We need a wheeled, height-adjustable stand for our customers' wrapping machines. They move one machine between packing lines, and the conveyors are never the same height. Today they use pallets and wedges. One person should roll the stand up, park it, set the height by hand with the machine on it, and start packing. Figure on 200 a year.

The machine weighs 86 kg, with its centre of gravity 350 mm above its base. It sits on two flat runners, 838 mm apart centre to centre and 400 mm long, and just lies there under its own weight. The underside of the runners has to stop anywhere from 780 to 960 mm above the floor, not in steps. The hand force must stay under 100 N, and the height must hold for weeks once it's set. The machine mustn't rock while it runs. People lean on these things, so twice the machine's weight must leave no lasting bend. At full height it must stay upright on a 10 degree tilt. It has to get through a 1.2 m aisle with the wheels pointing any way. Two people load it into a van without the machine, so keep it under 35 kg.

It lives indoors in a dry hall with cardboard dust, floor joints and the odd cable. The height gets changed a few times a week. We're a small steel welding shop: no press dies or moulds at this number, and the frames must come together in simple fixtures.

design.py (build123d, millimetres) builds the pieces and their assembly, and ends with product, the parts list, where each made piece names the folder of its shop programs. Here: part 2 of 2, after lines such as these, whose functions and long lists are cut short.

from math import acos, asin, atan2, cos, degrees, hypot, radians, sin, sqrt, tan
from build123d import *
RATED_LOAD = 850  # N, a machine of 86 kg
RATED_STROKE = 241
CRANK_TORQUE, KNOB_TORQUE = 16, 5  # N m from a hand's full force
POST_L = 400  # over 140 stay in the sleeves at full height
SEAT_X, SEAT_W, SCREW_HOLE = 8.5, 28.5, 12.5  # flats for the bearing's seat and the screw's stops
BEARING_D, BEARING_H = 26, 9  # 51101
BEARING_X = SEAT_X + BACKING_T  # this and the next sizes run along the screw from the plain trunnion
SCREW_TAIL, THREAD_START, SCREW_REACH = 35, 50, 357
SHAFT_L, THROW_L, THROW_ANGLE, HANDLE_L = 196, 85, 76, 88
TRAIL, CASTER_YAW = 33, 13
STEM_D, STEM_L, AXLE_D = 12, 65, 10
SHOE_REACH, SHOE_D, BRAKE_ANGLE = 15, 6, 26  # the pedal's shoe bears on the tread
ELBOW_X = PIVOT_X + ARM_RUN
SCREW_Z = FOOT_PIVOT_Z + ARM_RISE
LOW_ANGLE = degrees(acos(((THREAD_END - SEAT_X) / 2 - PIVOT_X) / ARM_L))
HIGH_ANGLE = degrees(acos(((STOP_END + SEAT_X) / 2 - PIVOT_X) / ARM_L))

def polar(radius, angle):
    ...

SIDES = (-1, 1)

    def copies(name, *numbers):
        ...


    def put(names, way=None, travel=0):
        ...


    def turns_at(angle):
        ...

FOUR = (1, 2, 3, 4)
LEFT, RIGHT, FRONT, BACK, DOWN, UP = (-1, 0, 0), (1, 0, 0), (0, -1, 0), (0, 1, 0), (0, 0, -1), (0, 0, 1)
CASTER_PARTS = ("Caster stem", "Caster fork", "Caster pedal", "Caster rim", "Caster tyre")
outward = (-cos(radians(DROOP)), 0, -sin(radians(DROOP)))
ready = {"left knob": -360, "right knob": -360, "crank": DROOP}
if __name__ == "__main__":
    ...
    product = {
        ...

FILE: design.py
        "loops": [
            {"between": ["left upper arm", "plain trunnion"], "at": (-ELBOW_X, 0, SCREW_Z), "axis": BACK},
            {"between": ["right upper arm", "nut"], "at": (ELBOW_X, 0, SCREW_Z), "axis": BACK},
            *[{"between": ["plain trunnion", "screw"], "at": (x - ELBOW_X, 0, SCREW_Z), "axis": RIGHT}
              for x in (-BEARING_X - BEARING_H / 2, SEAT_X)],  # the thrust bearing and the bore
        ],
        "couples": [{"follows": f"left {level} arm", "drive": f"right {level} arm", "ratio": -1,
                     "between": copies(f"{level.title()} arm", 1, 2)} for level in ("lower", "upper")],
        "stops": [
            {"joint": "screw", "at": turns_at(LOW_ANGLE), "between": ["Lead screw-1", "Nut trunnion-1"]},
            {"joint": "screw", "at": turns_at(HIGH_ANGLE), "between": ["Stop sleeve-1", "Nut trunnion-1"]},
            {"joint": "crank", "at": 0, "between": ["Crank-1", "Lower beam-1"]},
        ],
        "rolls": {"along": (*polar(1, CASTER_YAW + 90), 0), "wheels": [[f"wheel {n}", f"Caster tyre-{n}"] for n in FOUR]},
        "order": [
            put(["Lower beam-1"]), put(["Foot rail-1"], LEFT, 30), put(["Foot rail-2"], RIGHT, 30),
            put(copies("Lock post", 1, 2) + copies("Post", 1, 2), UP, 30), put(copies("Stem spacer", *FOUR), UP, 60),
            *[put([f"{part}-{n}" for part in CASTER_PARTS], DOWN, STEM_L + 10) for n in FOUR],
            put(copies("Stem washer", *FOUR), UP, 30), put(copies("Stem nut", *FOUR), UP, 30),
            put(copies("Foot plug", 1, 3), FRONT, 30), put(copies("Foot plug", 2, 4), BACK, 30),
            {"group": "head", "steps": [
                put(["Top plate-1"]), put(["Saddle-1"], DOWN, 30),
                put(["Upper arm-1"], LEFT, 60), put(["Saddle pin-1"], BACK, 60),
                put(["Upper arm-2"], RIGHT, 60), put(["Saddle pin-2"], FRONT, 60)]},
            {"group": "spindle", "steps": [
                put(["Lead screw-1"]), put(["Thrust collar-1"], LEFT, 30), put(["Drive eye-1"], LEFT, 30),
                put(["Bearing shaft ring-1", "Bearing housing ring-1"], RIGHT, SCREW_REACH + 30),
                put(["Bearing cup-1"], RIGHT, SCREW_REACH + 30)]},
            {"group": "jack", "steps": [
                put(["Foot sole-1"]), put(copies("Foot cheek", 1, 2), UP, 30),
                put(["Lower arm-1"], LEFT, 100), put(["Foot pin-1"], BACK, 70),
                put(["Lower arm-2"], RIGHT, 100), put(["Foot pin-2"], FRONT, 70),
                put(["@head"], UP, 60), put(["Plain trunnion-1", "Nut trunnion-1"], FRONT, 60),
                put(copies("Elbow washer", 1, 3), FRONT, 20), put(copies("Elbow washer", 2, 4), BACK, 20),
                {"put": ["Stop sleeve-1"], "path": [[50, 0, 0], [0, -60, 0]]},
                put(["@spindle"], LEFT, SCREW_REACH + 30), put(["Stop pin-1"], FRONT, 40)]},
            put(copies("Foot spacer", 1, 2), UP, 60), put(["@jack"], UP, 30), put(copies("Foot bolt", 1, 2), DOWN, 80),
            *[{"put": [f"{part}-{n}"], "path": [[0, 0, rise], [60 * s, 0, 0]]}
              for part, rise in (("Washer", 14), ("Nut", 12)) for n, s in zip((1, 2), SIDES)],
            {"group": "upper frame", "steps": [
                put(["Lift beam-1"]), put(["Side tie-1"], LEFT, 30), put(["Side tie-2"], RIGHT, 30),
                put(copies("Sleeve", 1, 3), FRONT, 30), put(copies("Sleeve", 2, 4), BACK, 30),
                put(copies("Top rail", 1, 2), UP, 30), put(copies("Runner stop", *FOUR), UP, 30),
                put(["Lock pad-1"], RIGHT, 30), put(["Lock pad-2"], LEFT, 30)]},
            put(["@upper frame"], UP, POST_L), put(copies("Top spacer", 1, 2), UP, 60),
            put(copies("Washer", 3, 4), UP, 20), put(copies("Top bolt", 1, 2), UP, 90), put(copies("Nut", 3, 4), DOWN, 18),
            put(copies("Top plug", 1, 3), FRONT, 30), put(copies("Top plug", 2, 4), BACK, 30),
            put(["Knob stud-1", "Knob grip-1"], RIGHT, 30), put(["Knob stud-2", "Knob grip-2"], LEFT, 30),
            {"group": "crank", "steps": [
                put(["Crank-1"]), put(["Grip-1"], outward, HANDLE_L + 10), put(["Grip cap-1"], outward, 20)]},
            {"put": ["@crank"], "path": [[0, 0, 45], [-400, 0, 0]]},
        ],
        "show": [
            {"move": {"roll": 200}, "seconds": 0.8},
            {"move": {f"brake {n}": BRAKE_ANGLE for n in FOUR}, "seconds": 0.4},
            {"move": ready, "seconds": 0.6},
            {"move": {"screw": -2 * 360}, "seconds": 1, "steady": True},
            {"move": {"screw": -40 * 360}, "seconds": 1.3},
            {"move": {"screw": 75 * 360}, "seconds": 2},
            {"move": {"left knob": 0, "right knob": 0}, "seconds": 0.5},
        ],
        "carries": [{"on": copies("Top rail", 1, 2), "newtons": RATED_LOAD}],

        "spec": {
            "grams": 28500,
            "work": [{"drive": "screw", "by": "hand", "out": "lift", "travel": RATED_STROKE, "newtons": RATED_LOAD}],
            "loads": [*[{"on": rail, "newtons": RATED_LOAD / 2, "way": DOWN} for rail in copies("Top rail", 1, 2)],
                      {"joint": "screw", "newton_metres": CRANK_TORQUE},
                      *[{"joint": knob, "newton_metres": KNOB_TORQUE} for knob in ("left knob", "right knob")]],
        },
    }
